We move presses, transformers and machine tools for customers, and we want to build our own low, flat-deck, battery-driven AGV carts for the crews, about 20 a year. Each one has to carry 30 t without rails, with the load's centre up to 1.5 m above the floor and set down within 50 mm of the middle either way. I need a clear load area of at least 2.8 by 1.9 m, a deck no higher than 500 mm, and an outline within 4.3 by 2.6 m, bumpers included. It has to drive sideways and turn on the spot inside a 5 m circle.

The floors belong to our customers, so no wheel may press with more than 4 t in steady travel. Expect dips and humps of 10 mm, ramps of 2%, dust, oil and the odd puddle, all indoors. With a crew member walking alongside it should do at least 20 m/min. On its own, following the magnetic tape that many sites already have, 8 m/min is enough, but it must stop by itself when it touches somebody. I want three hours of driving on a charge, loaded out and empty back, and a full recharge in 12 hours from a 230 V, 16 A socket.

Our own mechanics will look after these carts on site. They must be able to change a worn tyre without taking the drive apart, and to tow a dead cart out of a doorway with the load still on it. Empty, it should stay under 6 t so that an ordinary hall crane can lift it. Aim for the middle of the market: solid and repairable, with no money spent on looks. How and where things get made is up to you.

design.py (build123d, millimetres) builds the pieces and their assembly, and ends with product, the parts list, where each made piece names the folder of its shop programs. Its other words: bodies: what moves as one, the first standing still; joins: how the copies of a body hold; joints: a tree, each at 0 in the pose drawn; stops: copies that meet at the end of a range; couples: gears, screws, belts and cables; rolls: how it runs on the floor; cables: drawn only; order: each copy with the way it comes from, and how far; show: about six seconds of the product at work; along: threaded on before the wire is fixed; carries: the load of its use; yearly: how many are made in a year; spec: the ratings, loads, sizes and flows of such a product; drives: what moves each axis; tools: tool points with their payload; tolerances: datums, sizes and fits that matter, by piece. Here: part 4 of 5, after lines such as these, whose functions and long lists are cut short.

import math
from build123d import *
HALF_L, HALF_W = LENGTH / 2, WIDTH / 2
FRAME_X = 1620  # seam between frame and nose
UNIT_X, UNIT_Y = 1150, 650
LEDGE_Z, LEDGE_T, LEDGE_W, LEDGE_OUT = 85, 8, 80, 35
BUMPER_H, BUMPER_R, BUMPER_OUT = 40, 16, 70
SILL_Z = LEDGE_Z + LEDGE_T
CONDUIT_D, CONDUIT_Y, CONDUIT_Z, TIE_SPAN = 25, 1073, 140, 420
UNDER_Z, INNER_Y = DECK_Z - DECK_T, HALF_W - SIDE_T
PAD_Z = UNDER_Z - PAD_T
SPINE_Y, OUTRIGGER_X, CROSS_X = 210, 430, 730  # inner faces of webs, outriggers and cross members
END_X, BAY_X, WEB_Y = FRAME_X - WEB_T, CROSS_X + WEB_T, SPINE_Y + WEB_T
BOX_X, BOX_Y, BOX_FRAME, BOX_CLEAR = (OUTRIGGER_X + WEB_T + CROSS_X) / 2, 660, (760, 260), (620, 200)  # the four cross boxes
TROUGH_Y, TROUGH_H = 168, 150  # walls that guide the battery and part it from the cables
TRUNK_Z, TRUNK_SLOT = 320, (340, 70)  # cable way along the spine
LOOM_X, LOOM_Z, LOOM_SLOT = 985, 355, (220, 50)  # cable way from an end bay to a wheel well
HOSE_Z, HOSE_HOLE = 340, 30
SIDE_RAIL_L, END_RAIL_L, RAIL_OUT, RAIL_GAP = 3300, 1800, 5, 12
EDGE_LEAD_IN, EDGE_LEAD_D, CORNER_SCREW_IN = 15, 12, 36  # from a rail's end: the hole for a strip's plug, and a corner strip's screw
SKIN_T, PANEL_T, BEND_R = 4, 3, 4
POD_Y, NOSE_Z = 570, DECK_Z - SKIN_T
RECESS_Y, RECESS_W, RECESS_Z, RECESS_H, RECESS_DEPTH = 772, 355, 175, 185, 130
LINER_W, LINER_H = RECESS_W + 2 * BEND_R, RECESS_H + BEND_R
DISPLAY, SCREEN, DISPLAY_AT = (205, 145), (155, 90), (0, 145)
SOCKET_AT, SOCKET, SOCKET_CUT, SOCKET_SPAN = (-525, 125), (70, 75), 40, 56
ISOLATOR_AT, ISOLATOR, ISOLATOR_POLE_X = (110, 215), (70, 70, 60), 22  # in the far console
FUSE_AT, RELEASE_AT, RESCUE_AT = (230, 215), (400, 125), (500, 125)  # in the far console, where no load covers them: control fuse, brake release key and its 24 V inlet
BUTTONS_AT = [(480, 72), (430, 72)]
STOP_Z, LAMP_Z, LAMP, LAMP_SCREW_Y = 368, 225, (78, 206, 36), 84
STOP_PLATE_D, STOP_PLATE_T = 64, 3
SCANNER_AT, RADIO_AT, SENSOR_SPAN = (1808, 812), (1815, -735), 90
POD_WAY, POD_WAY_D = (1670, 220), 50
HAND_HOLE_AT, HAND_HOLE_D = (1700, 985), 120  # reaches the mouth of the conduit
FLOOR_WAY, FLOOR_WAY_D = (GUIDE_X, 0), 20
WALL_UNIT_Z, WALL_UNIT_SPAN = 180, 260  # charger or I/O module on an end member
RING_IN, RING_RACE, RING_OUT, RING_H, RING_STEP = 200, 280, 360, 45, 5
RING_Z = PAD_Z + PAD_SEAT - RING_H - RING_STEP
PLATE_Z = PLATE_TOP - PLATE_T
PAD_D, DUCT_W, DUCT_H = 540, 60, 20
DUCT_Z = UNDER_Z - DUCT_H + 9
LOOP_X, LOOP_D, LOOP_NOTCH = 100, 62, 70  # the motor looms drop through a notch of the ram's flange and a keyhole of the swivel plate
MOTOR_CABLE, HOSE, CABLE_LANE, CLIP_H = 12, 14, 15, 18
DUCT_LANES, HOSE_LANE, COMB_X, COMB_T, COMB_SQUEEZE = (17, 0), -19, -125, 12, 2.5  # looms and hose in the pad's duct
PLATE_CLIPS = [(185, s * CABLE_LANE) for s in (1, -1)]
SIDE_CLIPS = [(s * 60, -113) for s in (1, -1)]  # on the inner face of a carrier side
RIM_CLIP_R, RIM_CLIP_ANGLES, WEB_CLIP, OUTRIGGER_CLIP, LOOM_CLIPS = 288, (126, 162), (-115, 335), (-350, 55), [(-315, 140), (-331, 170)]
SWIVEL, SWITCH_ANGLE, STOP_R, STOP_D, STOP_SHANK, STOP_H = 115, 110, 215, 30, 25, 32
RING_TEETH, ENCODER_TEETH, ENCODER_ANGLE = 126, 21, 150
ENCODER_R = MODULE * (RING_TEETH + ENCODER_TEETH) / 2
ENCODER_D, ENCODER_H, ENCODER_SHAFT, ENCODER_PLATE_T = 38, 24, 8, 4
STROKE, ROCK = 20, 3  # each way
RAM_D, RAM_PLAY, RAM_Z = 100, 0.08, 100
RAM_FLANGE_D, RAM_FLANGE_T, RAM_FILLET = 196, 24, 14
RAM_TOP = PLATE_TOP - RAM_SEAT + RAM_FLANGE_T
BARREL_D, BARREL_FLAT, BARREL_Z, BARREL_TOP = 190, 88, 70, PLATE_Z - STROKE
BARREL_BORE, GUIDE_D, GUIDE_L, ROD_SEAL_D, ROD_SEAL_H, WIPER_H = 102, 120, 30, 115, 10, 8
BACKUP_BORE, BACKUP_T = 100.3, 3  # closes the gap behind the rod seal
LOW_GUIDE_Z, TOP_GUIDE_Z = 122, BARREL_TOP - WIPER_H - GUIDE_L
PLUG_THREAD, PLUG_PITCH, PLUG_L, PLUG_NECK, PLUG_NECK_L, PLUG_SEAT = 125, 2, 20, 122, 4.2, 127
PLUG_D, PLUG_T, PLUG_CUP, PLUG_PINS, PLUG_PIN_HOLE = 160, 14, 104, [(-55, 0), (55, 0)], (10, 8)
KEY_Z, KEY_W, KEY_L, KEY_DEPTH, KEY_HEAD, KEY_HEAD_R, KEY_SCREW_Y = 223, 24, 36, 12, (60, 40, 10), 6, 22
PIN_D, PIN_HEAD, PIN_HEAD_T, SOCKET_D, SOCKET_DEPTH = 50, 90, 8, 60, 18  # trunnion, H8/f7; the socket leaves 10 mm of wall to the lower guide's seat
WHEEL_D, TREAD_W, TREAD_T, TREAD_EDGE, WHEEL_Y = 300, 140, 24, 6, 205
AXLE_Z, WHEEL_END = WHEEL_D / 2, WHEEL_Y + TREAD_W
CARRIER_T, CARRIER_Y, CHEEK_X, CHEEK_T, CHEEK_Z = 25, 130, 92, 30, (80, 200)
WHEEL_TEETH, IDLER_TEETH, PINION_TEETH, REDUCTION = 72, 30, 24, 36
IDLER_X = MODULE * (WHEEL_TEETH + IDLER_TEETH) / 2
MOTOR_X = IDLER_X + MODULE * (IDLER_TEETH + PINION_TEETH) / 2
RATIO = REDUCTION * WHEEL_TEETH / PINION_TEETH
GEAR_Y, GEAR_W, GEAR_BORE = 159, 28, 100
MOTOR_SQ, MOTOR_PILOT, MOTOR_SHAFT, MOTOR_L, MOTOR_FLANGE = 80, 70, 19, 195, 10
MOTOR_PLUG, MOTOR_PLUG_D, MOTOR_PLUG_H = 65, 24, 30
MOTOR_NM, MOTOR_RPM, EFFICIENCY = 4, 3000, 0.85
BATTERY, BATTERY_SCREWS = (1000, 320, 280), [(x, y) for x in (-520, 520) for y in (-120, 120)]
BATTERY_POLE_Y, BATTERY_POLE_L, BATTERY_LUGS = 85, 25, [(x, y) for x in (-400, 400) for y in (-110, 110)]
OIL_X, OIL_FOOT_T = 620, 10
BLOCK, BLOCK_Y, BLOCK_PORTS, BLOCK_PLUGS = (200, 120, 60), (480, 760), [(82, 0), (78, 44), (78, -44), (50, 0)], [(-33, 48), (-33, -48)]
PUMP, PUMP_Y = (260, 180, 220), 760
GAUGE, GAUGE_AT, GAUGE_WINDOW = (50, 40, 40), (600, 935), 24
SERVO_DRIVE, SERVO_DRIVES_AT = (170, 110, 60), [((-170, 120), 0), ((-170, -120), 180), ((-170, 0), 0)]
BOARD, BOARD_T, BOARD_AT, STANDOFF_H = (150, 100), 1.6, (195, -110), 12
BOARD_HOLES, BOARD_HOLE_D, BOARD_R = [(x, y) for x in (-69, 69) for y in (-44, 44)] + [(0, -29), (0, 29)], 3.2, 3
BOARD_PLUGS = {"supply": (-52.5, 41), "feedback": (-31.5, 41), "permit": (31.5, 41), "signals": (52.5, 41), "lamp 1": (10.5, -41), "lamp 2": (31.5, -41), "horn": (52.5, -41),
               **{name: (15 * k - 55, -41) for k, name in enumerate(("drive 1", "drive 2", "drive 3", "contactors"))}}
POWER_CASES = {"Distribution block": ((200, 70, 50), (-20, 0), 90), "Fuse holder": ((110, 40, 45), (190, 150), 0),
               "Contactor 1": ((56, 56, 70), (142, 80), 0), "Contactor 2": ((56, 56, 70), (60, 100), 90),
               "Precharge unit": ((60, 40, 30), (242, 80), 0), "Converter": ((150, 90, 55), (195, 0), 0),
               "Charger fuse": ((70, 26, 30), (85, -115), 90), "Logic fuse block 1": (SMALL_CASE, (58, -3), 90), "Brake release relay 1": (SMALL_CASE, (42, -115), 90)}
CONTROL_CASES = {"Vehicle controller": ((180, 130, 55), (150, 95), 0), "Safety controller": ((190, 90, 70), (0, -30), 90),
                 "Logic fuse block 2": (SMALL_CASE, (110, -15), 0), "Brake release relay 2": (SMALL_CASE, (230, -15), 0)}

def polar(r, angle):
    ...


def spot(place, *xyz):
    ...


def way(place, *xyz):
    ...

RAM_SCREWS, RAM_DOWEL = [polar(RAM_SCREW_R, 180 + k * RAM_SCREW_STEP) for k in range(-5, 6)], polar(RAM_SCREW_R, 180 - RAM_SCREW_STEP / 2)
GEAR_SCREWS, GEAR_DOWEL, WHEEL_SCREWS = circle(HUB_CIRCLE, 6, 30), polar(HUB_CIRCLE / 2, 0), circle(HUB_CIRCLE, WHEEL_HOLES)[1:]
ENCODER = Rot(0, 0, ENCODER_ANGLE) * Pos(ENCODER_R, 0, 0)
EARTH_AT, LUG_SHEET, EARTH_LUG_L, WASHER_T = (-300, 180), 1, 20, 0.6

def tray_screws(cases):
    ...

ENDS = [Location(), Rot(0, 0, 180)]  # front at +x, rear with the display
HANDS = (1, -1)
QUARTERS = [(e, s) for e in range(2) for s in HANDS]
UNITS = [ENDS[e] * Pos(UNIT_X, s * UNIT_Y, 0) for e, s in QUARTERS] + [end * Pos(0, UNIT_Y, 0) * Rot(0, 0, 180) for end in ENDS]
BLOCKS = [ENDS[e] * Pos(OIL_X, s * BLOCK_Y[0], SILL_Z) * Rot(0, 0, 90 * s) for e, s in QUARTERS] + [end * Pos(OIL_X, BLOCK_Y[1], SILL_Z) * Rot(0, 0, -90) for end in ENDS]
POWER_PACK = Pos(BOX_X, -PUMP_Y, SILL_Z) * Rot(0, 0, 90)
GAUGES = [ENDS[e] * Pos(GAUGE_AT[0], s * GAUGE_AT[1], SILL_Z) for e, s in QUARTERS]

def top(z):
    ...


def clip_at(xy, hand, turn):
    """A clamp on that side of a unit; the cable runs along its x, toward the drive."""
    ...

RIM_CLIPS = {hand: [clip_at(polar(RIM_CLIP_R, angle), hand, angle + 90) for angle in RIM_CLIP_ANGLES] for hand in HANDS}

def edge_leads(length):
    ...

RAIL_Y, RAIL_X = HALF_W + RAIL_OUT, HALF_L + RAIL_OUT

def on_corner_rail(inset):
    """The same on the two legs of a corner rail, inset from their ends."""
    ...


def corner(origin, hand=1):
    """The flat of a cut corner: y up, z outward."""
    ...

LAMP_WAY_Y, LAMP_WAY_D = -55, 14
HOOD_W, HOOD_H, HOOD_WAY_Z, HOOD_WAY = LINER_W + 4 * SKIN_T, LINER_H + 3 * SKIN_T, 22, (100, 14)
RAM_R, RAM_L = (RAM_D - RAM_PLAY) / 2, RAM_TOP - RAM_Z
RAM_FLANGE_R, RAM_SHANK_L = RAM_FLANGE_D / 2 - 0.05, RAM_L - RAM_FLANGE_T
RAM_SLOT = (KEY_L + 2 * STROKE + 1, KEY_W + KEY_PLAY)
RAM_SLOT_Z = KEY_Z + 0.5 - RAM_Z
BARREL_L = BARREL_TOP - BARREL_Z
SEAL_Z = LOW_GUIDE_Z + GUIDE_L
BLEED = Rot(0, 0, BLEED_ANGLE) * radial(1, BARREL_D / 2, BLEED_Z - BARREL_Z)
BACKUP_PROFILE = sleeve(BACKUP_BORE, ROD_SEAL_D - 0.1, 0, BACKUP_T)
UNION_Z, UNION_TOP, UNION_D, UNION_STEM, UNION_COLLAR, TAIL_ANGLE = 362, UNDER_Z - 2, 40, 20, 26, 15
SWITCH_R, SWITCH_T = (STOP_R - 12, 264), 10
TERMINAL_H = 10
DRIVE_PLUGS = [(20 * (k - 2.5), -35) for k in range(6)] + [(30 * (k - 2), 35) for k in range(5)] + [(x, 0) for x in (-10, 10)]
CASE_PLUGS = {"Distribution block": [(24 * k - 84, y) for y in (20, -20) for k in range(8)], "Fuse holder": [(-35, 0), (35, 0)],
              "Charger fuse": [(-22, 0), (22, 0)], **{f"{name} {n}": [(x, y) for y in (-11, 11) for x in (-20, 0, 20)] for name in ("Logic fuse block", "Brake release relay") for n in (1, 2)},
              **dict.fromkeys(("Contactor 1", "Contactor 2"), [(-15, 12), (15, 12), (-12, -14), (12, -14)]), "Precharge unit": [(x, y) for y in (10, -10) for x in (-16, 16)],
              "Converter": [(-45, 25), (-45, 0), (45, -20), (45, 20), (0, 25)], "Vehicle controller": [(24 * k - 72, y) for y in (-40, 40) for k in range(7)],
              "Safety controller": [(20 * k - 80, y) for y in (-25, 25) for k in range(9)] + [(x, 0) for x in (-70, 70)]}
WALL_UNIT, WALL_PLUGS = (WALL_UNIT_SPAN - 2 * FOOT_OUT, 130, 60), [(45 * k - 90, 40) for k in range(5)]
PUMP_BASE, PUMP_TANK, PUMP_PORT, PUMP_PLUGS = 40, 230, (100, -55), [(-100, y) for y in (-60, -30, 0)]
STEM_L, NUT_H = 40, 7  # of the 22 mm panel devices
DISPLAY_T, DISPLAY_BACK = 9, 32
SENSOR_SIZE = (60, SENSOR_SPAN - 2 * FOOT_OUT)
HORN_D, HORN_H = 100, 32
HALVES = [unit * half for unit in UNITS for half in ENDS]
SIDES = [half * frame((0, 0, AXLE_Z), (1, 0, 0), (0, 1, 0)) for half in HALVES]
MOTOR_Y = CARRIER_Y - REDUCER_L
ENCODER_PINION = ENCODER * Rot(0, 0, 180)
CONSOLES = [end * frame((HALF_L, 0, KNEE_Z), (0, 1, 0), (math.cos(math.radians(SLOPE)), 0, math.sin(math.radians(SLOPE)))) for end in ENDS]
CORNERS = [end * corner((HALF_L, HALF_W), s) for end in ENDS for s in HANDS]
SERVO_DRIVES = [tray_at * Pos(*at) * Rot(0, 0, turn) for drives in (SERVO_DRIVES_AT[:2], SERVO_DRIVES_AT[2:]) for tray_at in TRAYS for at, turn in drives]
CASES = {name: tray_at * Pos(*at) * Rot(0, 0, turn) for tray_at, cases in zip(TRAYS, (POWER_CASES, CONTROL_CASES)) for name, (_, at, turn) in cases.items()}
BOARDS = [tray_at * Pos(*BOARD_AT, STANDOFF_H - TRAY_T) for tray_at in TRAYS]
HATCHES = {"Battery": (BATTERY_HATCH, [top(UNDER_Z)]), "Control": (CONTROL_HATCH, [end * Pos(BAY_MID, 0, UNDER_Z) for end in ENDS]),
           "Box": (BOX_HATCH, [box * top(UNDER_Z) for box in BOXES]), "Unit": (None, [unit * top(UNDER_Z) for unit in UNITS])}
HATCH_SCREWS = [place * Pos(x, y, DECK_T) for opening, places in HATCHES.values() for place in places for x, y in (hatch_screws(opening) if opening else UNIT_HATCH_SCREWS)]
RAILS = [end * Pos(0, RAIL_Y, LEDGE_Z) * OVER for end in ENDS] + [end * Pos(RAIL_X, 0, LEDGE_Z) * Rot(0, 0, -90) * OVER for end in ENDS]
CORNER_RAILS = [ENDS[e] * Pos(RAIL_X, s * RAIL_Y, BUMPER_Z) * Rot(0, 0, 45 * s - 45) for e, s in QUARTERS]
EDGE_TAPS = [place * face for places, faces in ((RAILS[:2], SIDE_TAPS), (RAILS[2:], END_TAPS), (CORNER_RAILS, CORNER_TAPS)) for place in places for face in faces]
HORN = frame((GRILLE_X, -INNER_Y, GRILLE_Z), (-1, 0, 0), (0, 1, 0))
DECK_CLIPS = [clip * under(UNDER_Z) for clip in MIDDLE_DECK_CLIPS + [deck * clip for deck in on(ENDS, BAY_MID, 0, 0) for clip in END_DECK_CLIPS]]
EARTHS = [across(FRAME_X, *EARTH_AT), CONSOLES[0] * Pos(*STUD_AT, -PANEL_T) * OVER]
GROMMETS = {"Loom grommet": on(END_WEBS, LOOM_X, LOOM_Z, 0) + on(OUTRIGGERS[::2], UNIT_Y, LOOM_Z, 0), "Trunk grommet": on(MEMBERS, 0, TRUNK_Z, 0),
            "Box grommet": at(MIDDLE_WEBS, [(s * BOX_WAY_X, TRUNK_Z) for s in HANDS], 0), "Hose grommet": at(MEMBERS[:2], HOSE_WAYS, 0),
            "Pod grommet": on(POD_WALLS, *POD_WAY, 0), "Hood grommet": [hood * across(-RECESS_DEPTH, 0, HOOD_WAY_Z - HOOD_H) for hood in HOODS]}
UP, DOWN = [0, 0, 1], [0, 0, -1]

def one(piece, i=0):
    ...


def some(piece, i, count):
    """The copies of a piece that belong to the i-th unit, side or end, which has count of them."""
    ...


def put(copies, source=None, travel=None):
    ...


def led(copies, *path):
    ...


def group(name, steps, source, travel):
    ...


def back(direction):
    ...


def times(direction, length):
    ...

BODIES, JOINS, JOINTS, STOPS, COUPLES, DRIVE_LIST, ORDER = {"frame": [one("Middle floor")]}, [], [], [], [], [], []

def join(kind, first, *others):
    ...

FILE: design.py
def hinge(name, parent, place, axis, **more):
    JOINTS.append({"name": name, "type": "hinge", "on": parent, "moves": name, "at": spot(place, 0, 0, 0), "axis": axis, **more})


# The frame: MAG fillets of 6 mm on plate and 3 mm on sheet; 8 mm bevel welds with 8 mm fillets over them on the lifting lugs. Where two deck plates meet, a V seam is welded from above, through
# their whole thickness and into the cross member that backs it, and ground flush. Two side plates are fillet-welded to the splice plate behind them, and their seam is sealed and ground flush.
# Hatch bars and box frames are welded while screwed to their hatch, so that the holes line up.
side_plates = [one("Grille side plate"), *some("Side plate", 0, 3)]
ORDER += [put(one("Middle floor")), put(some("Trough wall", 0, 2), UP, 400), put(some("Middle web", 0, 2), UP, 400), put(some("Outrigger", 0, 4), UP, 400), put(some("Cross member", 0, 2), UP, 400)]
join("weld", one("Middle floor"), *some("Trough wall", 0, 2), *some("Middle web", 0, 2), *some("Outrigger", 0, 4), *some("Cross member", 0, 2))
for e, end in enumerate(ENDS):
    webs = some("End web", e, 2)
    ORDER += [put(one("End floor", e), DOWN, 60), put(webs, UP, 400), put(some("Tie rod", e, 2), UP, 400), put(one("End member", e), way(end, 1, 0, 0), 60)]
    join("weld", one("Middle web", e), *some("Outrigger", e, 2), *some("Cross member", 0, 2))
    join("weld", one("End floor", e), one("Middle floor"), *webs)
    for member in (one("Cross member", e), one("End member", e)):
        join("weld", member, *webs, *some("Tie rod", e, 2))
ORDER.append(put(some("Ledge", 0, 2), DOWN, 60))
for e in range(2):
    join("weld", one("Ledge", e), *some("Cross member", 0, 2))
ORDER += group("middle deck", [put(one("Middle deck")), put(some("Box frame", 0, 4) + some("Hatch bar", 0, 2), DOWN, 60)], UP, 100)
join("weld", one("Middle deck"), *some("Box frame", 0, 4), *some("Hatch bar", 0, 2), *some("Middle web", 0, 2), *some("Outrigger", 0, 4), *some("Cross member", 0, 2))
for e, end in enumerate(ENDS):
    under_deck = some("Hatch bar", e + 1, 2)
    ORDER += group(f"end deck {e + 1}", [put(one("End deck", e)), put(under_deck, DOWN, 60)], UP, 100)
    join("weld", one("End deck", e), *under_deck, *some("End web", e, 2), one("Cross member", e), one("End member", e), one("Middle deck"))
for k, plate in enumerate(side_plates):
    e, hand = divmod(k, 2)
    ORDER.append(put(plate, way(ENDS[e], 0, 2 * hand - 1, 0), 60))
    join("weld", plate, one("End deck", e), one("Middle deck"), one("Cross member", e), one("End member", e), one("Ledge", (e + hand + 1) % 2))
for e, plates in enumerate((side_plates[1:3], side_plates[::3])):
    ORDER.append(led(one("Splice plate", e), way(ENDS[e], 0, -60, 0), times(DOWN, 400)))
    join("weld", one("Splice plate", e), *plates)
    join("weld", *plates)
for e, end in enumerate(ENDS):
    out, floor, wall = way(end, 1, 0, 0), one("Nose floor", e), one("End member", e)
    ORDER += [put(floor, DOWN, 60), put(some("Corner rail", e, 2), DOWN, 60), put(some("Lifting lug", e, 2), out, 60), put(some("Console tab", e, 2), UP, 60), put(some("Pod wall", e, 2), UP, 400), put(one("Console bar", e), UP, 60)]
    join("weld", wall, floor, *some("Lifting lug", e, 2), *some("Pod wall", e, 2))
    join("weld", floor, *some("Corner rail", e, 2), *some("Console tab", e, 2), *some("Pod wall", e, 2))
    join("weld", one("Console bar", e), *some("Pod wall", e, 2))
    for h, (shell, lining) in enumerate((("Left corner", "Scanner liner"), ("Right corner", "Radio liner"))):
        shell, lining, hood = one(shell, e), one(lining, e), one("Recess hood", 2 * e + h)
        ORDER += group(f"pod {2 * e + h + 1}", [put(shell), put(lining, back(out), 250), put(hood, back(out), 250)], out, 300)
        join("weld", shell, lining, hood, floor, one("Pod wall", 2 * e + h), side_plates[2 * e + 1 - h], one("Nose top", e))
        join("weld", lining, hood)
    ORDER.append(put(one("Nose top", e), UP, 60))
    join("weld", one("End deck", e), one("Nose top", e), *some("Lifting lug", e, 2))

ORDER += [put(some("Accumulator", 0, 6) + ["Power pack-1"] + some("Height sensor", 0, 4), UP, 400), put(some("Accumulator screw", 0, 14) + some("Height sensor screw", 0, 8), UP, 400)]
ORDER += [put(one("Horn"), [0, 1, 0], 60), put(some("Horn screw", 0, 2), [0, 1, 0], 60)]
ORDER += [put(some("Conduit", 0, 4)) | {"in_place": "threaded"}, put(some("Cable tie", 0, 8)) | {"in_place": "tied"}]
ORDER += [put(one(name, k), way(place, 0, 0, 1), 30) for name, places in GROMMETS.items() for k, place in enumerate(places)]
ORDER.append(put([one("Cable clip", len(UNITS) * len(PLATE_CLIPS + SIDE_CLIPS) + k) for k in range(len(DECK_CLIPS))], DOWN, 400))
for k in range(8):
    join("tie", one("Cable tie", k), one("Conduit", k // 2), one("Tie rod", k // 2))

# The wheel units. Each is built, piped and leak-tested on the bench, goes in from below, and is shimmed where it gaps from the deck. All its screws, and the barrel plug, take medium thread lock.
# A swivel has no motor of its own: its two wheels steer it by their difference in speed. Oil carries each suspension, and the floor levels each rocker.
for u, unit in enumerate(UNITS):
    n = u + 1
    swivel, lift, rocker, reader = f"swivel {n}", f"suspension {n}", f"rocker {n}", f"encoder {n}"
    pad, race, plate, stem, ram, barrel = (one(name, u) for name in ("Wheel pad", "Slewing ring outer race", "Swivel plate", "Rotary union stem", "Ram", "Barrel"))
    cheeks, sides, guides, axles, keys = (some(name, u, 2) for name in ("Carrier cheek", "Carrier side", "Guide bush", "Stub axle", "Ram key"))
    moving, fixed = one("Stop pin", u), some("Stop pin", len(UNITS) // 2 + u, 2)
    plate_clips, side_clips = (some("Cable clip", 2 * u + k, 2) for k in range(2))
    fore = [way(half, 1, 0, 0) for half in HALVES[2 * u:2 * u + 2]]
    outward = [way(side, 0, 0, 1) for side in SIDES[2 * u:2 * u + 2]]
    BODIES[swivel] = [race, plate, stem, ram, moving, *plate_clips, *(one(name, u) for name in ("Ram dowel", "Plate grommet", "Loom drum", "Ring nipple")),
                      *some("Plate screw, thread lock", u, 8), *some("Ram screw", u, len(RAM_SCREWS)), *some("Drum screw, thread lock", u, 2)]
    BODIES[lift] = [barrel, *guides, *keys, *(one(name, u) for name in ("Rod seal", "Backup ring", "Wiper", "Barrel plug", "Plug O-ring", "Bleed valve")),
                    *some("Key screw", u, 4), *some("Key nipple", u, 2), *some("Trunnion bush", u, 2)]
    BODIES[rocker] = [*cheeks, *sides, *axles, *side_clips, *some("Cheek dowel", u, 8), *some("Cheek screw, thread lock", u, 8), *some("Trunnion pin", u, 2), *some("Trunnion screw", u, 6),
                      *some("Trunnion nipple", u, 2), *some("Axle screw, thread lock", u, 8), *some("Wheel bearing cone", u, 4), *some("Locknut", u, 2)]
    BODIES[reader] = [one(name, u) for name in ("Swivel encoder shaft", "Encoder pinion", "Encoder set screw")]
    hinge(swivel, "frame", unit * top(RING_Z + RING_H / 2), UP, range=[-SWIVEL, SWIVEL])
    JOINTS.append({"name": lift, "type": "slide", "on": swivel, "moves": lift, "at": spot(unit, 0, 0, KEY_Z), "axis": UP, "range": [-STROKE, STROKE], "holds_by": "load"})
    hinge(rocker, lift, unit * top(AXLE_Z), fore[0], range=[-ROCK, ROCK], holds_by="load")
    hinge(reader, "frame", unit * ENCODER * top(PAD_Z), UP)
    COUPLES.append({"follows": reader, "drive": swivel, "ratio": -RING_TEETH / ENCODER_TEETH, "between": [one("Encoder pinion", u), race]})
    STOPS += [{"joint": lift, "at": STROKE, "between": [barrel, plate]}, {"joint": lift, "at": -STROKE, "between": [keys[0], ram]},
              {"joint": rocker, "at": ROCK, "between": [axles[0], barrel]}, {"joint": rocker, "at": -ROCK, "between": [axles[1], barrel]},
              *({"joint": swivel, "at": s * SWIVEL, "between": [moving, pin]} for s, pin in zip(HANDS, fixed))]
    join("press", barrel, *guides, one("Rod seal", u), one("Wiper", u), *some("Trunnion bush", u, 2))
    join("press", plate, moving, one("Ram dowel", u))
    join("press", pad, *fixed)
    join("glue", pad, one("Duct comb", u))
    join("glue", plate, one("Plate grommet", u))

    # The carrier: each side takes its axle before the two are screwed to the cheeks.
    walls, carriage = [], []
    for h, out in enumerate(outward):
        w = 2 * u + h
        walls.append({"group": f"side {w + 1}", "steps": [put(sides[h]), put([axles[h]] + side_clips * (h == 0), back(out), 250),
                                                         put(some("Axle screw, thread lock", w, 4) + [one("Idler pin", w), one("Cover dowel", w)], out, 200)]})
        join("press", cheeks[h], *some("Cheek dowel", w, 4))
    carriage += [walls[0], put(f"@side {2 * u + 1}")]
    for h in range(2):
        w, dowels = 2 * u + h, some("Cheek dowel", 2 * u + h, 4)
        carriage += group(f"cheek {w + 1}", [put(cheeks[h]), put(dowels[:2], outward[h], 40), put(dowels[2:], outward[1 - h], 40)], outward[1], 100)
    carriage += [walls[1], put(f"@side {2 * u + 2}", outward[1], 100), *(put(some("Cheek screw, thread lock", 2 * u + h, 4), outward[h], 250) for h in range(2))]
    carriage += group(f"cylinder {n}", [
        put(barrel), put(guides[1], UP, 60), put(one("Wiper", u), UP, 60), put(one("Backup ring", u), DOWN, 120), put(one("Rod seal", u), DOWN, 120), put(guides[0], DOWN, 120),
        *group(f"plug {n}", [put(one("Barrel plug", u)), put(one("Plug O-ring", u), UP, 40)], DOWN, 60), put(one("Bleed valve", u), way(unit * BLEED, 0, 0, 1), 40),
        *(put(one("Trunnion bush", 2 * u + h), fore[h], 60) for h in range(2))], UP, 300)
    for h in range(2):
        carriage += [put(one("Trunnion pin", 2 * u + h), fore[h], 250), put(some("Trunnion screw", 2 * u + h, 3) + [one("Trunnion nipple", 2 * u + h)], fore[h], 250)]

    # Gears and hub are meshed and set in plain view; then the cover goes on over the hub, and the wheel last.
    for h, out in enumerate(outward):
        w, inward = 2 * u + h, back(out)
        wheel, idler, pinion, rotor = (f"{name} {w + 1}" for name in ("wheel", "idler", "pinion", "rotor"))
        mine = lambda *names: [one(name, w) for name in names]
        hub, side, cones, cups = one("Wheel hub", w), SIDES[w], some("Wheel bearing cone", w, 2), some("Wheel bearing cup", w, 2)
        BODIES[wheel] = [hub, *cups, *mine("Wheel", "Tyre", "Wheel dowel", "Hub seal", "Hub cap", "Grease plug", "Wheel gear", "Gear dowel"),
                         *some("Gear screw, thread lock", w, 6), *some("Wheel screw, thread lock", w, len(WHEEL_SCREWS))]
        BODIES[idler] = mine("Idler", "Idler bearing outer ring", "Idler circlip")
        BODIES[pinion] = mine("Pinion", "Pinion set screw, thread lock", "Reducer output")
        BODIES[rotor] = mine("Wheel motor rotor", "Reducer input")
        BODIES[rocker] += mine("Idler pin", "Idler bearing inner ring", "Idler spacer", "Gear cover", "Cover seal", "Cover dowel", "Cover nipple", "Reducer housing", "Wheel motor")
        BODIES[rocker] += some("Cover screw", w, 7) + some("Reducer screw", w, 4) + some("Motor screw", w, 4)
        hinge(wheel, rocker, side * top(WHEEL_Y + TREAD_W / 2), [0, 1, 0])
        hinge(idler, rocker, side * Pos(IDLER_X, 0, GEAR_Y + GEAR_W / 2), [0, 1, 0])
        hinge(pinion, rocker, side * Pos(MOTOR_X, 0, CARRIER_Y), [0, 1, 0])
        hinge(rotor, rocker, side * Pos(MOTOR_X, 0, MOTOR_Y), [0, 1, 0])
        COUPLES += [{"follows": idler, "drive": wheel, "ratio": -WHEEL_TEETH / IDLER_TEETH, "between": mine("Idler", "Wheel gear")},
                    {"follows": pinion, "drive": idler, "ratio": -IDLER_TEETH / PINION_TEETH, "between": mine("Pinion", "Idler")},
                    {"follows": rotor, "drive": pinion, "ratio": REDUCTION, "between": mine("Reducer input", "Reducer output"), "unit": True}]
        torque = MOTOR_NM * RATIO * EFFICIENCY
        DRIVE_LIST.append({"joint": wheel, "by": mine("Wheel motor", "Wheel motor rotor"), "rated": torque, "peak": 2 * torque, "speed": 6 * MOTOR_RPM / RATIO, "brake": True})
        join("overmould", *mine("Tyre", "Wheel"))
        join("press", hub, *cups, *mine("Hub seal", "Gear dowel", "Wheel dowel"))
        join("press", *mine("Wheel", "Hub cap"))
        join("press", sides[h], *mine("Idler pin", "Cover dowel"))
        join("press", *mine("Idler", "Idler bearing outer ring"))
        join("snap", *mine("Idler circlip", "Idler"))
        join("press", *mine("Gear cover", "Cover seal"))
        carriage += group(f"reducer {w + 1}", [put(mine("Reducer housing", "Reducer output", "Reducer input")), put(mine("Pinion"), out, 60), put(mine("Pinion set screw, thread lock"), fore[h], 60)], inward, 350)
        carriage.append(put(some("Reducer screw", w, 4), out, 200))
        carriage += group(idler, [put(mine("Idler")), put(mine("Idler bearing inner ring", "Idler bearing outer ring"), out, 60), put(mine("Idler circlip"), out, 60)], out, 200)
        carriage.append(put(mine("Idler spacer"), out, 200))
        carriage += group(f"hub {w + 1}", [put(hub), put([cones[0], cups[0]], inward, 80), put(mine("Hub seal", "Gear dowel"), inward, 60), put([cones[1], cups[1], *mine("Wheel dowel")], out, 80),
                                          put(mine("Wheel gear"), inward, 60), put(some("Gear screw, thread lock", w, 6), inward, 60)], out, 250)
        carriage.append(put(mine("Locknut"), out, 60))
        carriage += group(f"cover {w + 1}", [put(mine("Gear cover")), put(mine("Cover seal"), inward, 60), put(mine("Cover nipple"), out, 40)], out, 250)
        carriage.append(put(some("Cover screw", w, 7), out, 200))
        carriage += group(wheel, [put(mine("Wheel")), put(mine("Tyre")) | {"in_place": "poured"}], out, 200)
        carriage += [put(some("Wheel screw, thread lock", w, len(WHEEL_SCREWS)), out, 80), put(mine("Hub cap"), out, 60), put(mine("Grease plug"), out, 60)]
    for h, out in enumerate(outward):
        w = 2 * u + h
        carriage += [put([one("Wheel motor", w), one("Wheel motor rotor", w)], back(out), 200), put(some("Motor screw", w, 4), back(out), 300)]

    steps = [put(pad), put(fixed + some("Limit switch", u, 2), DOWN, 80), put(some("Switch screw", u, 4), DOWN, 80)]
    steps += group(reader, [put(one("Encoder plate", u)), put([one("Swivel encoder", u), one("Swivel encoder shaft", u)], UP, 60), put(some("Encoder screw", u, 3), DOWN, 60),
                            put(one("Encoder pinion", u), DOWN, 60), put(one("Encoder set screw", u), way(unit * ENCODER_PINION, 1, 0, 0), 60)], DOWN, 80)
    steps += [put(some("Encoder plate screw", u, 2), DOWN, 80), put([one("Slewing ring inner race", u), race], DOWN, 80), put(some("Ring screw", u, 8), DOWN, 120), put(one("Ring nipple", u), fore[1], 100)]
    steps += group(f"head {n}", [put(plate), put([moving, one("Ram dowel", u), one("Plate grommet", u)], UP, 60), put(ram, UP, 300), put(some("Ram screw", u, len(RAM_SCREWS)) + plate_clips, DOWN, 250),
                                 put(one("Loom drum", u), UP, 60), put(some("Drum screw, thread lock", u, 2), UP, 80)], DOWN, 120)
    steps += [put(some("Plate screw, thread lock", u, 8), DOWN, 250), put([stem, one("Rotary union", u)], UP, 120), put(one("Duct comb", u), UP, 40)]
    steps += group(f"carriage {n}", carriage, DOWN, 300)
    for h in range(2):
        steps += [put(copies, fore[h], 300) for copies in (keys[h], some("Key screw", 2 * u + h, 2) + [one("Key nipple", 2 * u + h)])]
    ORDER += group(f"unit {n}", steps, DOWN, 400) + [put(some("Pad screw, thread lock", u, 8), UP, 60)]

# Controls, sensors and covers
tray_cases = [["Distribution block-1", "Fuse holder-1", "Charger fuse-1", "Contactor-1", "Contactor-2", "Precharge unit-1", "Converter-1"], ["Vehicle controller-1", "Safety controller-1"]]
case_screws = some("Case screw", 0, len(tray_screws(POWER_CASES) + tray_screws(CONTROL_CASES)))
for e, end in enumerate(ENDS):
    out, normal, pan = way(end, 1, 0, 0), way(CONSOLES[e], 0, 0, 1), ("Power tray-1", "Control tray-1")[e]
    screws = case_screws[len(tray_screws(POWER_CASES)):] if e else case_screws[:len(tray_screws(POWER_CASES))]
    join("press", pan, *some("Standoff", e, len(BOARD_HOLES)))
    ORDER.append(put(some("Rubber mount", e, 4), UP, 60))
    ORDER += group(f"tray {e + 1}", [put(pan), put(some("Standoff", e, len(BOARD_HOLES)), DOWN, 40), put(some("Servo drive", e, 2) + [one("Servo drive", 4 + e), one("Logic fuse block", e), one("Brake release relay", e)] + tray_cases[e], UP, 100), put(screws, UP, 100),
                                    put(one("Stop board", e), UP, 100), put(some("Board screw", e, len(BOARD_HOLES)), UP, 100)], UP, 400)
    ORDER += [put(some("Tray screw, thread lock", e, 4), UP, 400), put(("Charger-1", "Remote module-1")[e], out, 300), put(some("Wall screw", e, 2), out, 300),
              put(one("Guide sensor", e), DOWN, 60), put(some("Guide screw", e, 2), DOWN, 60),
              put([one("Obstacle scanner", e), one("Radio", e)], out, 150), put(some("Sensor screw", e, 4), UP, 60)]
    if e:
        steps = [put("Display console-1"), put(["Display-1", "Display screen-1"], normal, 80), put(["Pendant socket-1", "Selector switch-1", "Reset button-1"], normal, 80),
                 put([*some("Panel screw", 0, 8)[2:], "Panel nut-5", "Panel nut-6"], back(normal), 80)]
    else:
        steps = [put("Supply console-1"), put(["Mains inlet-1", "Rescue inlet-1", "Selector switch-2", "Brake release switch-1", "Control fuse-1"], normal, 80),
                 put([*some("Panel screw", 0, 2), *some("Rescue inlet screw", 0, 2), *some("Panel nut", 2, 3), "Isolator-1"], back(normal), 80),
                 put([*some("Isolator screw", 0, 2), "Earth stud-1"], normal, 80), *(put(copy, back(normal), 80) for copy in ("Earth lug-2", "Earth lock washer-2", "Earth nut-1"))]
        join("press", "Supply console-1", "Earth stud-1")
        ORDER += [put(one(name), out, 300) for name in ("Earth lug", "Earth lock washer", "Earth screw")]
    ORDER += group(f"console {e + 1}", steps, out, 200) + [put(some("Console washer", e, 3), normal, 60), put(some("Console screw, thread lock", e, 5)[:3], normal, 60), put(some("Console screw, thread lock", e, 5)[3:], out, 60)]
for k, place in enumerate(CORNERS):
    out = way(place, 0, 0, 1)
    ORDER += group(f"stop {k + 1}", [put(one("Stop plate", k)), put([one("Emergency stop", k), one("Emergency stop head", k)], out, 80), put(one("Panel nut", k), back(out), 60)], out, 80)
    ORDER += [put(some("Stop plate screw, thread lock", k, 2), out, 60),
              put([one(name, k) for name in ("Signal lamp", "Red lens", "Amber lens", "Green lens")], out, 60), put(some("Lamp screw", k, 2), out, 60), put(one("Blind grommet", k), DOWN, 40)]
rails = some("Side rail", 0, 2) + some("End rail", 0, 2)
ORDER += [put(rails, DOWN, 60), put(some("Rail screw, thread lock", 0, 24), DOWN, 60)]
for name, places, outward in (("Safety edge", RAILS[:2], -90), ("End safety edge", RAILS[2:], -90), ("Corner safety edge", CORNER_RAILS, 45)):
    ORDER += [put([one(f"{name} carrier", k), one(name, k)], way(place, *polar(1, outward), 0), 100) for k, place in enumerate(places)]
ORDER += [*(put(one(name, k), way(place, 0, 0, 1), 20) for k, place in enumerate(EDGE_TAPS) for name in ("Edge washer", "Edge screw, thread lock")),
          put("Battery-1", UP, 400), put(some("Battery screw, thread lock", 0, 4), UP, 400)]
for name, (_, places) in HATCHES.items():
    for k in range(len(places)):
        lid, seal = one(f"{name} hatch", k), one(f"{name} hatch seal", k)
        join("glue", lid, seal)
        ORDER += group(f"{name.lower()} hatch {k + 1}", [put(lid), put(seal) | {"in_place": "wound"}], UP, 60)
ORDER.append(put(some("Hatch screw", 0, len(HATCH_SCREWS)) + some("Hatch plug, thread sealant", 0, sum(len(places) for _, places in HATCHES.values())), UP, 60))

# ---- Cables and hoses
CABLES = []
MAIN, FEED, SIGNAL, THIN = 13, 9, 7, 5  # diameters: 50 mm2, 16 mm2, control, sensor


def mark(body, place, point, direction):
    return [body, [round(v, 1) for v in spot(place, *point)], [round(v, 3) for v in way(place, *Vector(direction).normalized())]]


def laid_out(body, corners, d, place=Location()):
    """Points and directions along straight runs between the corners, joined by bends of 3.3 diameters' radius or more."""
    points = [Vector(spot(place, *corner)) for corner in corners]
    ways = [(b - a).normalized() for a, b in zip(points, points[1:])]
    marks = [(points[0], ways[0])]
    for point, before, after in zip(points[1:], ways, ways[1:]):
        reach = d * max(1, 3.3 * math.tan(math.radians(before.get_angle(after)) / 2))
        marks += [(point - before * reach, before), (point + after * reach, after)]
    marks.append((points[-1], ways[-1]))
    kept = [pair for pair, later in zip(marks, marks[1:]) if (later[0] - pair[0]).dot(pair[1]) > 1 or pair is marks[0]] + marks[-1:]
    return [mark(body, Location(), *pair) for pair in kept]


def cable(d, corners, place=Location(), finish="black rubber", then=()):
    CABLES.append({"d": d, "finish": finish, "through": laid_out("frame", corners, d, place) + list(then)})


def plug(name, k):
    size = {**POWER_CASES, **CONTROL_CASES}[name][0]
    return spot(CASES[name], *CASE_PLUGS[name][k], size[2] + TERMINAL_H)


def drive_plug(u, k):
    """The inner row comes first: supply, stop channels, valve block and bus; then the five of the outer row; then logic supply and brake link."""
    return spot(SERVO_DRIVES[u], *DRIVE_PLUGS[k], SERVO_DRIVE[2] + TERMINAL_H)


def board_plug(e, name):
    return spot(BOARDS[e], *BOARD_PLUGS[name], BOARD_T)


def rise(point, z):
    return [point, (point[0], point[1], z)]


def drop(point, z):
    return rise(point, z)[::-1]


def jumper(d, a, b, z, finish="black rubber"):
    cable(d, rise(a, z) + drop(b, z), finish=finish)


def placed(place, corners):
    return [spot(place, *corner) for corner in corners]


STACKS = {(side, y): SILL_Z for side in HANDS for y in (TROUGH_Y + LEDGE_T + 9, SPINE_Y - 9)}


def trough(d, side):
    """From front to rear in the trough beside the battery, on the lower of its two stacks."""
    lane = min((lane for lane in STACKS if lane[0] == side), key=STACKS.get)
    STACKS[lane] += d
    return [(s * (BATTERY[0] / 2 + 30), side * lane[1], STACKS[lane] - d / 2) for s in HANDS]


def to_rear_bay(d, y, z):
    return trough(d, 1 if y > 0 else -1) + [(40 - CROSS_X, y, z), (-BAY_X - 110, y, z)]


def trunk(d, y, z):
    return [(BAY_X + 110, y, z), (CROSS_X - 40, y, z)] + to_rear_bay(d, y, z)


def out_of_box(x, y, z):
    """Through the web of a cross box, to y in the spine."""
    return [(x, math.copysign(WEB_Y + 70, y), z), (x, y, z)]


def to_bay(x, y, z):
    return out_of_box(x, y, z) + [(BAY_X + 110, y, z)]


def port(u, k):
    """Of a unit's valve block: the cylinder, the common line's two, then the link to its partner."""
    return spot(BLOCKS[u], *BLOCK_PORTS[k], BLOCK[2] + TERMINAL_H)


def long_run(d, a, b, y, z, finish="black rubber"):
    cable(d, rise(a, z) + trunk(d, y, z) + drop(b, z), finish=finish)


def inward(y, z):
    """From a nose through the end member into its bay."""
    return [(FRAME_X + 50, y, z), (END_X - 60, y, z)]


def wall_plug(k):
    x, y = WALL_PLUGS[k]
    tip = FRAME_X + WALL_UNIT[2] + TERMINAL_H
    return [(tip, x, WALL_UNIT_Z + y), (tip + 35, x, WALL_UNIT_Z + y)]


def from_wall(k, z):
    *_, (x, y, _) = start = wall_plug(k)
    return start + [(x, y, z), (END_X - 60, y, z)]


def behind(x, y, depth=STEM_L):
    """The back of a device in the front console, and a point further in."""
    return placed(CONSOLES[0], [(x, y, -depth), (x, y, -depth - 35)])


COIL_Z, COIL_R, COIL_BEND = (DUCT_Z - 4, RAM_TOP + 8), (79, 66), 40
COIL_DIVES = [(87, 5), (80, -11)]  # where each loom turns down into the notch
PLUG_Y, PLUG_Z = MOTOR_Y - MOTOR_PLUG, AXLE_Z + MOTOR_SQ / 2 + MOTOR_PLUG_H - MOTOR_PLUG_D / 2


def coil(u, lane, out_lane, r, dive):
    """A motor's loom is loose robot-grade cores, 5 mm at most, in a braided sleeve. It winds 2.4 turns down inside the slewing ring;
    from stop to stop the two coils keep between radii of 58 and 92, clear of drum and ring, and over ten times a core's diameter."""
    lean_in = math.degrees(math.asin((lane + COIL_BEND) / (r + COIL_BEND)))
    lean_out = math.degrees(math.atan2(dive[1], dive[0]) + math.acos(r / math.hypot(*dive)))
    sweep, steps = 900 - lean_in - lean_out, 20
    fall = (COIL_Z[1] - COIL_Z[0]) / (r * math.radians(sweep))
    marks = [((-polar(r + COIL_BEND, lean_in)[0], lane, DUCT_Z), (1, 0, 0))]
    for k in range(steps + 1):
        angle = 180 - lean_in - sweep * k / steps
        marks.append(((*polar(r, angle), COIL_Z[0] + (COIL_Z[1] - COIL_Z[0]) * k / steps), (*polar(1, angle - 90), fall if k else -0.15)))
    low = PLATE_Z - CLIP_H
    down = laid_out(f"swivel {u + 1}", [marks[-1][0], (*dive, COIL_Z[1]), (LOOP_X, dive[1], low), (PLATE_CLIPS[0][0] - 15, out_lane, low)], MOTOR_CABLE, UNITS[u])
    return [mark("frame" if k <= steps // 2 else f"swivel {u + 1}", UNITS[u], *pair) for k, pair in enumerate(marks)] + [m for m in down[:-1] if m[1][2] < RAM_TOP]


def to_motor(u, lane):
    """From its clip under the swivel plate in a free loop, which takes up stroke and rocking, to the near motor, or along the carrier to the far one."""
    x, z, side_y = PLATE_CLIPS[0][0], PLATE_Z - CLIP_H, CARRIER_Y - CLIP_H
    if lane < 0:
        end = Vector(MOTOR_X + MOTOR_PLUG_D / 2, PLUG_Y, PLUG_Z)
        carried = [end + (10, 0, 0), end]
    else:
        carried = [Vector(clip_x, side_y, AXLE_Z - y) for clip_x, y in [(x + 10, SIDE_CLIPS[0][1]), *SIDE_CLIPS]] + [Vector(MOTOR_PLUG_D / 2 - MOTOR_X, -PLUG_Y, PLUG_Z)]
    start = Vector(carried[0].X, lane, z)
    over = carried[0] - start
    held = [mark(f"swivel {u + 1}", UNITS[u], *pair) for pair in (((x, lane, z), (1, 0, 0)), (start, (1, 0, 0)), (start + over / 2 + (over.length / 2, 0, 0), over))]
    return held + [mark(f"rocker {u + 1}", UNITS[u], point, (-1, 0, 0)) for point in carried]


def clamped(clips, aside=0, up=0):
    """Straight through the eyes of clamps under the deck; leads that share an eye lie aside and up from its middle."""
    return [spot(clip, x, aside, UNDER_Z - CLIP_H + up) for clip in clips for x in (-18, 18)]


def from_sensor(angle, r, z, to):
    """Outward from a sensor on the pad, to the radius at which its lead turns."""
    return [(*polar(r, angle), z), (*polar(to, angle), z)]


DIVE_X, LINE_Z, LEAD_Z, LEAD_LANE = PAD_D / 2 + 25, 300, PAD_Z - 10, 3
LOGIC_Z, BRAKE_Z = (230, 242), (263, 260)

for u, unit in enumerate(UNITS):
    middle = u >= len(QUARTERS)
    e, s = (u - len(QUARTERS), 1) if middle else QUARTERS[u]
    end = ENDS[e]
    outer_row = sorted((spot(end, *drive_plug(u, 6 + k)) for k in range(5)), key=lambda point: point[0])

    def to_well(k):
        """From the drive through the web of an end bay."""
        return rise(outer_row[k], LOOM_Z) + [(outer_row[k][0], s * (WEB_Y + 60), LOOM_Z)]

    def to_outrigger(k, lane_x, way_x, y, z):
        """From the drive along the spine and through a cross box, to y at its outrigger."""
        return rise(outer_row[k], 343) + to_bay(way_x, 100 + 10 * k, 343)[::-1] + [(lane_x, 420, z), (lane_x, y, z)]

    # The two motor looms
    for k, (lane, r, out_lane) in enumerate(zip(DUCT_LANES, COIL_R, (CABLE_LANE, -CABLE_LANE))):
        if middle:
            y = UNIT_Y - lane
            fixed = to_outrigger(k, 500 + 16 * k, 575 + 15 * k, y, LOOM_Z) + [(DIVE_X + DUCT_Z - LOOM_Z, y, LOOM_Z), (DIVE_X, y, DUCT_Z), (-COMB_X, y, DUCT_Z)]
        else:
            far = k if s < 0 else 1 - k
            x, y, z = UNIT_X + LOOM_CLIPS[far][0], s * UNIT_Y + lane, UNDER_Z - CLIP_H
            fixed = to_well(1 - far) + [(x, s * 430, z), (x, s * 560, z), (x, y, DUCT_Z), (UNIT_X + COMB_X, y, DUCT_Z)]
        cable(MOTOR_CABLE, fixed, end, "orange rubber", coil(u, lane, out_lane, r, COIL_DIVES[k]) + to_motor(u, out_lane))

    # Swivel encoder and limit switches: their leads are plugged at the sensor, and clamped under the deck round the pad and before the wall.
    encoder = from_sensor(ENCODER_ANGLE, ENCODER_R + ENCODER_D / 2 + 8, PAD_Z + ENCODER_H / 2, RIM_CLIP_R - 12)
    switch = {hand: from_sensor(hand * SWITCH_ANGLE, SWITCH_R[1], PAD_Z - SWITCH_T / 2, RIM_CLIP_R) for hand in HANDS}
    if middle:
        for k, (start, hand, first, lane) in enumerate(((encoder, 1, 1, LEAD_LANE), (switch[1], 1, 0, -LEAD_LANE), (switch[-1], -1, 0, 0))):
            wall = clamped([clip_at(OUTRIGGER_CLIP, hand, 180)], lane)
            y = wall[0][1]
            run = start + clamped(RIM_CLIPS[hand][first:], lane) + [(-RIM_CLIP_R - 10, y, wall[0][2])] + wall + [(20 - OUTRIGGER_X, y, LEAD_Z)]
            cable(THIN, placed(end * unit, run) + to_outrigger(2 + k, 475 + 7 * k, 605 + 7 * k, UNIT_Y - y, LEAD_Z)[::-1], end)
    else:
        def round_pad(first, lane):
            """From the side away from the web, under looms and hose at the duct's mouth; first is the clamp that the lead starts at."""
            far, near = clamped(RIM_CLIPS[s][first:], s * lane), clamped(RIM_CLIPS[-s][:4 - first], -s * lane)[::-1]
            return far + [(lane - RIM_CLIP_R, hand * DUCT_W / 2, PAD_Z - 2) for hand in (s, -s) if far] + near

        runs = [(switch[s] + round_pad(0, -LEAD_LANE), -s * LEAD_LANE, 1.5), (encoder + round_pad(2 - s, LEAD_LANE), s * LEAD_LANE, 1.5), (switch[-s], 0, -LEAD_LANE)]
        for (run, aside, up), target in zip(runs, outer_row[2:]):
            cable(THIN, placed(end * unit, run + clamped([clip_at(WEB_CLIP, -s, 90)], aside, up)) + [(target[0], s * (WEB_Y + 15), LEAD_Z)] + drop(target, LEAD_Z), end)

    # Each cylinder has a hose to its valve block, whose valves and pressure sensor hang on the unit's drive.
    z = LOOM_Z if middle else HOSE_Z
    cable(HOSE, placed(unit, [(*polar(-UNION_D, TAIL_ANGLE), DUCT_Z), (HOSE_LANE / math.tan(math.radians(TAIL_ANGLE)), HOSE_LANE, DUCT_Z), (-DIVE_X, HOSE_LANE, DUCT_Z),
                              (z - DUCT_Z - DIVE_X, HOSE_LANE, z), (-OUTRIGGER_X - 35, HOSE_LANE, z)]) + drop(port(u, 0), z))
    valve, gauge = (spot(BLOCKS[u], *xy, BLOCK[2] + TERMINAL_H) for xy in BLOCK_PLUGS)
    x = OIL_X + math.copysign(56, abs(valve[0]) - OIL_X)
    cable(THIN, rise(valve, 312) + placed(end, [(x, s * (abs(valve[1]) - 60), 312)] + to_bay(x, s * (50 + 8 * middle), 312)) + drop(drive_plug(u, 3), 312))

    # Supply, stop channels, standing 24 V and brake link of the drive
    slot = 3 if middle else u % 2 + 1
    for k, (first, finish) in enumerate(((0, "red rubber"), (8, "black rubber"))):
        source, target = plug("Distribution block", first + 1 + u), drive_plug(u, k)
        if e:
            long_run(FEED, source, target, -10 * (2 * slot + k), 338, finish)
        else:
            jumper(FEED, source, target, 240 + 12 * k, finish)
    jumper(SIGNAL, board_plug(e, f"drive {slot}"), drive_plug(u, 2), 260 + 10 * slot)
    jumper(THIN, plug(f"Logic fuse block {e + 1}", 2 + slot), drive_plug(u, 11), LOGIC_Z[e])
    jumper(SIGNAL, plug(f"Brake release relay {e + 1}", 2 + slot), drive_plug(u, 12), BRAKE_Z[e])
    if middle:
        continue

    # The height sensor in the cross box
    x = BOX_X + math.copysign(PUMP[1] / 2 + 12, abs(gauge[0]) - OIL_X)
    cable(THIN, rise(spot(GAUGES[u], 0, 0, GAUGE[2] + TERMINAL_H), 200) + placed(end, [(x, s * (GAUGE_AT[1] - 25), 200), (x, s * (abs(gauge[1]) + 50), 200)]) + drop(gauge, 200))

    # Lamp and stop button of the corner: through the side conduit, and along the floor of the cross box
    def along_side(k):
        x, y, z = CROSS_X - 42 + 9 * k, s * CONDUIT_Y, CONDUIT_Z + 4 - 8 * k
        return [(FRAME_X + 60, y, z), (x, y, z), (x, s * 1000, SILL_Z + 4), (x, s * 380, SILL_Z + 4)] + out_of_box(x, s * (140 + 10 * k), TRUNK_Z)

    flat = corner((HALF_L, HALF_W), s)
    button = placed(end, placed(flat, [(0, STOP_Z, STOP_PLATE_T - STEM_L), (0, STOP_Z, -STEM_L - 30)]) + [(FRAME_X + 70, s * 1030, STOP_Z - 90)] + along_side(0))
    onward = placed(end, [(BAY_X + 110, s * 140, TRUNK_Z)]) if e else to_rear_bay(SIGNAL, s * 110, TRUNK_Z)
    cable(SIGNAL, button + onward + drop(plug("Safety controller", 10 + u), TRUNK_Z))
    cable(SIGNAL, placed(end, placed(flat, [(0, LAMP_Z + LAMP_WAY_Y, 0), (0, LAMP_Z + LAMP_WAY_Y, -45)]) + along_side(1) + [(BAY_X + 110, s * 150, TRUNK_Z)]) + drop(board_plug(e, f"lamp {slot}"), TRUNK_Z))

# The common oil line runs from the power pack through all six blocks. With the pump at rest it is open to the tank, and takes what a relief valve lets go.
jumper(HOSE, spot(POWER_PACK, *PUMP_PORT, PUMP_BASE + TERMINAL_H), port(1, 1), 240)
for e in range(2):
    jumper(HOSE, port(2 * e + 1, 2), port(2 * e, 1), LINE_Z)
    jumper(HOSE, port(2 * e, 2), port(4 + e, 2), 240)
x = port(4, 1)[0]
cable(HOSE, rise(port(4, 1), TRUNK_Z) + [(x, 150, TRUNK_Z)] + trough(HOSE, 1) + [(-x, 150, TRUNK_Z)] + drop(port(3, 1), TRUNK_Z))
# Link hoses join the cylinders in three pairs, so that the cart travels on three points and each unit carries a sixth of a centred load on any floor:
# each front unit with the middle one of its side, and the two rear ones. The link valves are shut at rest and without power, so that the deck doesn't see-saw
# while it is loaded; they open for travel once the pressures show the load within the triangle.
SWERVE, LINK_X, LINK_Y = 70, OIL_X - 22, sum(BLOCK_Y) / 2  # round the hoses that rise from the other ports
cable(HOSE, rise(port(0, 3), 275) + [(OIL_X + SWERVE, LINK_Y, 275)] + drop(port(4, 3), 275))
cable(HOSE, rise(port(1, 3), TRUNK_Z) + out_of_box(LINK_X, -150, TRUNK_Z) + trough(HOSE, -1) + out_of_box(-LINK_X, -150, TRUNK_Z)[::-1]
      + [(-LINK_X, -BLOCK_Y[0], TRUNK_Z), (SWERVE - OIL_X, -LINK_Y, TRUNK_Z)] + drop(port(5, 3), TRUNK_Z))
jumper(HOSE, port(2, 3), port(3, 3), LINE_Z + 8)
for k, (d, target, finish) in enumerate(((SIGNAL, plug("Distribution block", 7), "red rubber"), (SIGNAL, plug("Distribution block", 15), "black rubber"), (THIN, plug("Vehicle controller", 5), "black rubber"))):
    start = spot(POWER_PACK, *PUMP_PLUGS[k], PUMP_TANK + TERMINAL_H)
    x, y = start[0], -130 + 10 * k
    onward = to_bay(x, y, 343) if k < 2 else out_of_box(x, y, 343) + to_rear_bay(d, y, 343)
    cable(d, rise(start, 368) + [(x, -400, 368)] + onward + drop(target, 343), finish=finish)

# Battery circuit
POLE_X = BATTERY[0] / 2 + BATTERY_POLE_L
poles = [behind(ISOLATOR_AT[0] + s * ISOLATOR_POLE_X, ISOLATOR_AT[1], PANEL_T + ISOLATOR[2] + TERMINAL_H) for s in (-1, 1)]
plus, minus = ([(POLE_X, s * BATTERY_POLE_Y, TRUNK_Z), (BAY_X + 200, s * BATTERY_POLE_Y, TRUNK_Z)] for s in HANDS)
cable(MAIN, plus + inward(*poles[0][1][1:])[1:] + poles[0][::-1], finish="red rubber")
cable(MAIN, minus + drop(plug("Distribution block", 8), TRUNK_Z))
cable(MAIN, poles[1] + inward(*poles[1][1][1:])[1:] + drop(plug("Fuse holder", 0), poles[1][1][2]), finish="red rubber")
for a, b, z in ((("Fuse holder", 1), ("Contactor 1", 1), 250), (("Contactor 1", 0), ("Contactor 2", 1), 245), (("Contactor 2", 0), ("Distribution block", 0), 260)):
    jumper(MAIN, plug(*a), plug(*b), z, "red rubber")
for a, b, z in ((("Contactor 1", 0), ("Precharge unit", 0), 218), (("Precharge unit", 1), ("Distribution block", 0), 222)):
    jumper(THIN, plug(*a), plug(*b), z, "red rubber")
fuse_in, fuse_out = (behind(FUSE_AT[0] + x, FUSE_AT[1]) for x in (-5, 5))
cable(THIN, placed(CONSOLES[0], [(ISOLATOR_AT[0] + ISOLATOR_POLE_X + 7, ISOLATOR_AT[1], -PANEL_T - ISOLATOR[2] - TERMINAL_H / 2)]) + fuse_in[::-1], finish="red rubber")
cable(THIN, fuse_out + inward(108, 342) + drop(plug("Converter", 0), 342), finish="red rubber")
jumper(THIN, plug("Distribution block", 8), plug("Converter", 1), 212)
jumper(THIN, board_plug(0, "contactors"), plug("Contactor 1", 2), 240)
jumper(THIN, board_plug(0, "contactors"), plug("Precharge unit", 3), 218)
jumper(THIN, plug("Precharge unit", 2), plug("Contactor 2", 2), 235)
jumper(THIN, plug("Contactor 1", 3), plug("Contactor 2", 3), 228)
long_run(THIN, plug("Contactor 2", 3), plug("Safety controller", 9), 70, 310)
jumper(FEED, plug("Charger fuse", 1), plug("Fuse holder", 1), 275, "red rubber")
cable(FEED, from_wall(3, 335) + drop(plug("Charger fuse", 0), 335), finish="red rubber")
cable(THIN, from_wall(4, 300) + drop(drive_plug(1, 5), 300))
cable(FEED, from_wall(2, 345) + drop(plug("Distribution block", 8), 345))
cable(FEED, behind(*SOCKET_AT) + [(1765, -250, WALL_UNIT_Z + 40)] + wall_plug(0)[::-1])
frame_lug, console_lug = (placed(place, [(-EARTH_LUG_L, 0, 3), (-EARTH_LUG_L - 40, 0, 3)]) for place in EARTHS)
for start in (behind(SOCKET_AT[0], SOCKET_AT[1] - 12), console_lug):
    cable(3.5, start + frame_lug[::-1], finish="#7fb020 rubber")

# 24 V, bus and safety links
jumper(SIGNAL, plug("Converter", 2), plug("Logic fuse block 1", 1), 222)
long_run(SIGNAL, plug("Converter", 3), plug("Logic fuse block 2", 1), 60, 300)
jumper(SIGNAL, plug("Logic fuse block 1", 0), board_plug(0, "supply"), 205)
jumper(SIGNAL, plug("Logic fuse block 2", 2), board_plug(1, "supply"), 205)
jumper(SIGNAL, plug("Logic fuse block 2", 0), plug("Safety controller", 0), 235)
jumper(SIGNAL, plug("Safety controller", 1), plug("Vehicle controller", 0), 245)
for e in range(2):
    jumper(THIN, drive_plug(2 * e, 4), drive_plug(4 + e, 4), 215)
    jumper(THIN, drive_plug(4 + e, 5), drive_plug(2 * e + 1, 4), 215)
jumper(THIN, drive_plug(2, 5), plug("Safety controller", 17), 222)
jumper(THIN, plug("Safety controller", 17), plug("Vehicle controller", 1), 228)
long_run(THIN, drive_plug(0, 5), drive_plug(3, 5), -60, 300)
cable(THIN, [(-POLE_X, 0, TRUNK_Z), (-BAY_X - 200, 0, TRUNK_Z)] + drop(plug("Vehicle controller", 2), TRUNK_Z))
cable(SIGNAL, placed(ENDS[1], from_wall(4, 300)) + drop(plug("Vehicle controller", 3), 300))
for k, (name, device) in enumerate((("permit", "Safety controller"), ("feedback", "Safety controller"), ("signals", "Vehicle controller"))):
    long_run(SIGNAL, board_plug(0, name), plug(device, 4 + 2 * k if k == 2 else 2 + k), -120 - 10 * k, 342)
    jumper(SIGNAL, board_plug(1, name), plug(device, 9 if k == 2 else 4 + k), 250 + 8 * k)

# Brake release: from the rescue inlet through the key to the relays of both bays, whose mirror contacts the safety controller reads
key_in, key_out = (behind(RELEASE_AT[0] + x, RELEASE_AT[1]) for x in (5, -5))
cable(SIGNAL, behind(*RESCUE_AT) + key_in[::-1])
cable(SIGNAL, key_out + [(FRAME_X + 90, 60, 270)] + inward(50, 296) + drop(plug("Brake release relay 1", 0), 296))
long_run(SIGNAL, plug("Brake release relay 1", 1), plug("Brake release relay 2", 1), 35, 292)
jumper(THIN, plug("Brake release relay 2", 0), plug("Safety controller", 18), 226)

# Sensors in the noses; those of the front run on to the controllers at the rear
for e, end in enumerate(ENDS):
    way_z = RECESS_Z + LINER_H + SKIN_T - HOOD_H + HOOD_WAY_Z
    runs = [([(x - SENSOR_SIZE[0] / 2, y, way_z), (POD_WAY[0], y, way_z), (POD_WAY[0], s * (POD_Y + 60), POD_WAY[1]), (POD_WAY[0], s * 300, POD_WAY[1])] + inward(s * 150, 300), target)
            for s, (x, y), target in ((1, SCANNER_AT, plug("Safety controller", 6 + e)), (-1, RADIO_AT, plug("Vehicle controller", 10 + e)))]
    runs.append(([(*FLOOR_WAY, LEDGE_Z), (*FLOOR_WAY, 160), (FLOOR_WAY[0], 22, 310), (END_X - 60, 22, 310)], plug("Vehicle controller", 12 + e)))
    for k, (corners, target) in enumerate(runs):
        z = corners[-1][2]
        cable(THIN, placed(end, corners) + ([] if e else trunk(THIN, (130, -145, 140)[k], z)) + drop(target, z))
EDGE_Y, EDGE_Z, REAR = edge_leads(END_RAIL_L)[1], LEDGE_Z - BUMPER_H / 2, ENDS[1]
# The edge's strips are plugged in series behind their rails. The chain starts at the rear strip, and the corner beside it holds the end resistor.
LINK_SPAN = 2 * EDGE_LEAD_IN + RAIL_GAP
for place in CORNER_RAILS:
    for own, neighbour in zip(on_corner_rail(EDGE_LEAD_IN), on_corner_rail(EDGE_LEAD_IN - LINK_SPAN)):
        if math.dist(spot(place * neighbour, 0, 0, 0), spot(REAR, RAIL_X, EDGE_Y, EDGE_Z)) > 1:
            cable(THIN, placed(own, rise((0, 0, 0), 28)) + placed(neighbour, drop((0, 0, 0), 28)), place)
cable(THIN, placed(REAR, [(x, y + 6 * (k < 2), z + 6 * (k >= 2)) for k, (x, y, z) in enumerate(runs[1][0])]) + drop(plug("Safety controller", 15), 306))  # the remote control's stop and enabling switch
cable(THIN, placed(REAR, [(RAIL_X, EDGE_Y, EDGE_Z), (1790, EDGE_Y, EDGE_Z), (*HAND_HOLE_AT, EDGE_Z), (*HAND_HOLE_AT, 130),
                          (POD_WAY[0] - 12, 900, 130), (POD_WAY[0] - 12, POD_Y + 60, POD_WAY[1]), (POD_WAY[0] - 12, 300, POD_WAY[1])] + inward(135, 330)) + drop(plug("Safety controller", 8), 330))
cable(SIGNAL, placed(REAR, behind(*DISPLAY_AT, DISPLAY_BACK) + inward(-22, 325)) + drop(plug("Vehicle controller", 4), 325))
cable(THIN, behind(*SOCKET_AT) + [(1745, -250, WALL_UNIT_Z + 40)] + wall_plug(0)[::-1], REAR)
for k, (x, y), z in ((14, (SOCKET_AT[0], SOCKET_AT[1] + 10), 315), (16, BUTTONS_AT[1], 315), (19, BUTTONS_AT[0], 295)):  # the pendant's stop and enabling switch, the reset button, and the mode key
    cable(THIN, placed(REAR, behind(x, y) + [(1720, math.copysign(250, x), z)] + inward(math.copysign(120, x), z)) + drop(plug("Safety controller", k), z))
cable(THIN, behind(*DISPLAY_AT) + inward(-22, 325) + drop(plug("Converter", 4), 325))
cable(THIN, [spot(HORN, 0, 0, HORN_H), spot(HORN, 0, 0, HORN_H + 25), (OUTRIGGER_X - 50, -CONDUIT_Y, CONDUIT_Z), (OUTRIGGER_X + 45, -CONDUIT_Y, CONDUIT_Z), (OUTRIGGER_X + 45, -1000, SILL_Z + 3),
             (OUTRIGGER_X + 45, -380, SILL_Z + 3)] + to_bay(556, -125, TRUNK_Z) + drop(board_plug(0, "horn"), TRUNK_Z))


def fit(xyz, size, **more):
    return {"at": list(xyz), "size": size, **more}


def flat_within(xyz, band):
    return {"at": list(xyz), "place": band}


def toleranced(datums, *features):
    return {"general": "ISO 2768-mK", "datums": [list(point) for point in datums], "features": list(features)}


TOLERANCES = {
    "Barrel": toleranced([(BARREL_D / 2 - 20, 0, 0), (0, GUIDE_D / 2, LOW_GUIDE_Z + GUIDE_L / 2 - BARREL_Z)],
                         *(fit((0, GUIDE_D / 2, z + GUIDE_L / 2 - BARREL_Z), "H7", ra=1.6) for z in (LOW_GUIDE_Z, TOP_GUIDE_Z)),
                         *(fit((s * (BARREL_FLAT - SOCKET_DEPTH / 2), 0, AXLE_Z - BARREL_Z), "H7", position=0.05) for s in HANDS),
                         fit((0, PLUG_SEAT / 2, PLUG_NECK_L / 2), "H8", ra=1.6), fit((0, ROD_SEAL_D / 2, SEAL_Z + ROD_SEAL_H / 2 - BARREL_Z), "H9", ra=1.6),
                         *(flat_within((s * BARREL_FLAT, 0, BARREL_L - 20), 0.05) for s in HANDS),
                         *(flat_within((s * (BARREL_FLAT - 20), t * KEY_W / 2, KEY_Z - BARREL_Z), 0.025) for s in HANDS for t in HANDS)),
    "Barrel plug": toleranced([(PLUG_D / 2 - 5, 0, 0), (PLUG_NECK / 2, 0, PLUG_NECK_L / 2)], fit((PLUG_NECK / 2, 0, PLUG_NECK_L / 2), "h9", ra=1.6)),
    "Backup ring": toleranced([(RAM_D / 2 + 4, 0, 0), (0, 0, BACKUP_T / 2)], fit((0, 0, BACKUP_T / 2), "H8"), fit((BACKUP_PROFILE[1][0], 0, BACKUP_T / 2), "js9")),
    "Ram": toleranced([(0, RAM_FLANGE_R - 5, RAM_SHANK_L), (0, RAM_R, RAM_L / 2)], fit((0, RAM_R, RAM_L / 2), "js7", ra=0.2), fit((0, RAM_FLANGE_R, RAM_L - RAM_FLANGE_T / 2), "js8"),
                      *(flat_within((s * (RAM_D - KEY_DEPTH) / 2, t * RAM_SLOT[1] / 2, RAM_SLOT_Z), 0.02) for s in HANDS for t in HANDS)),
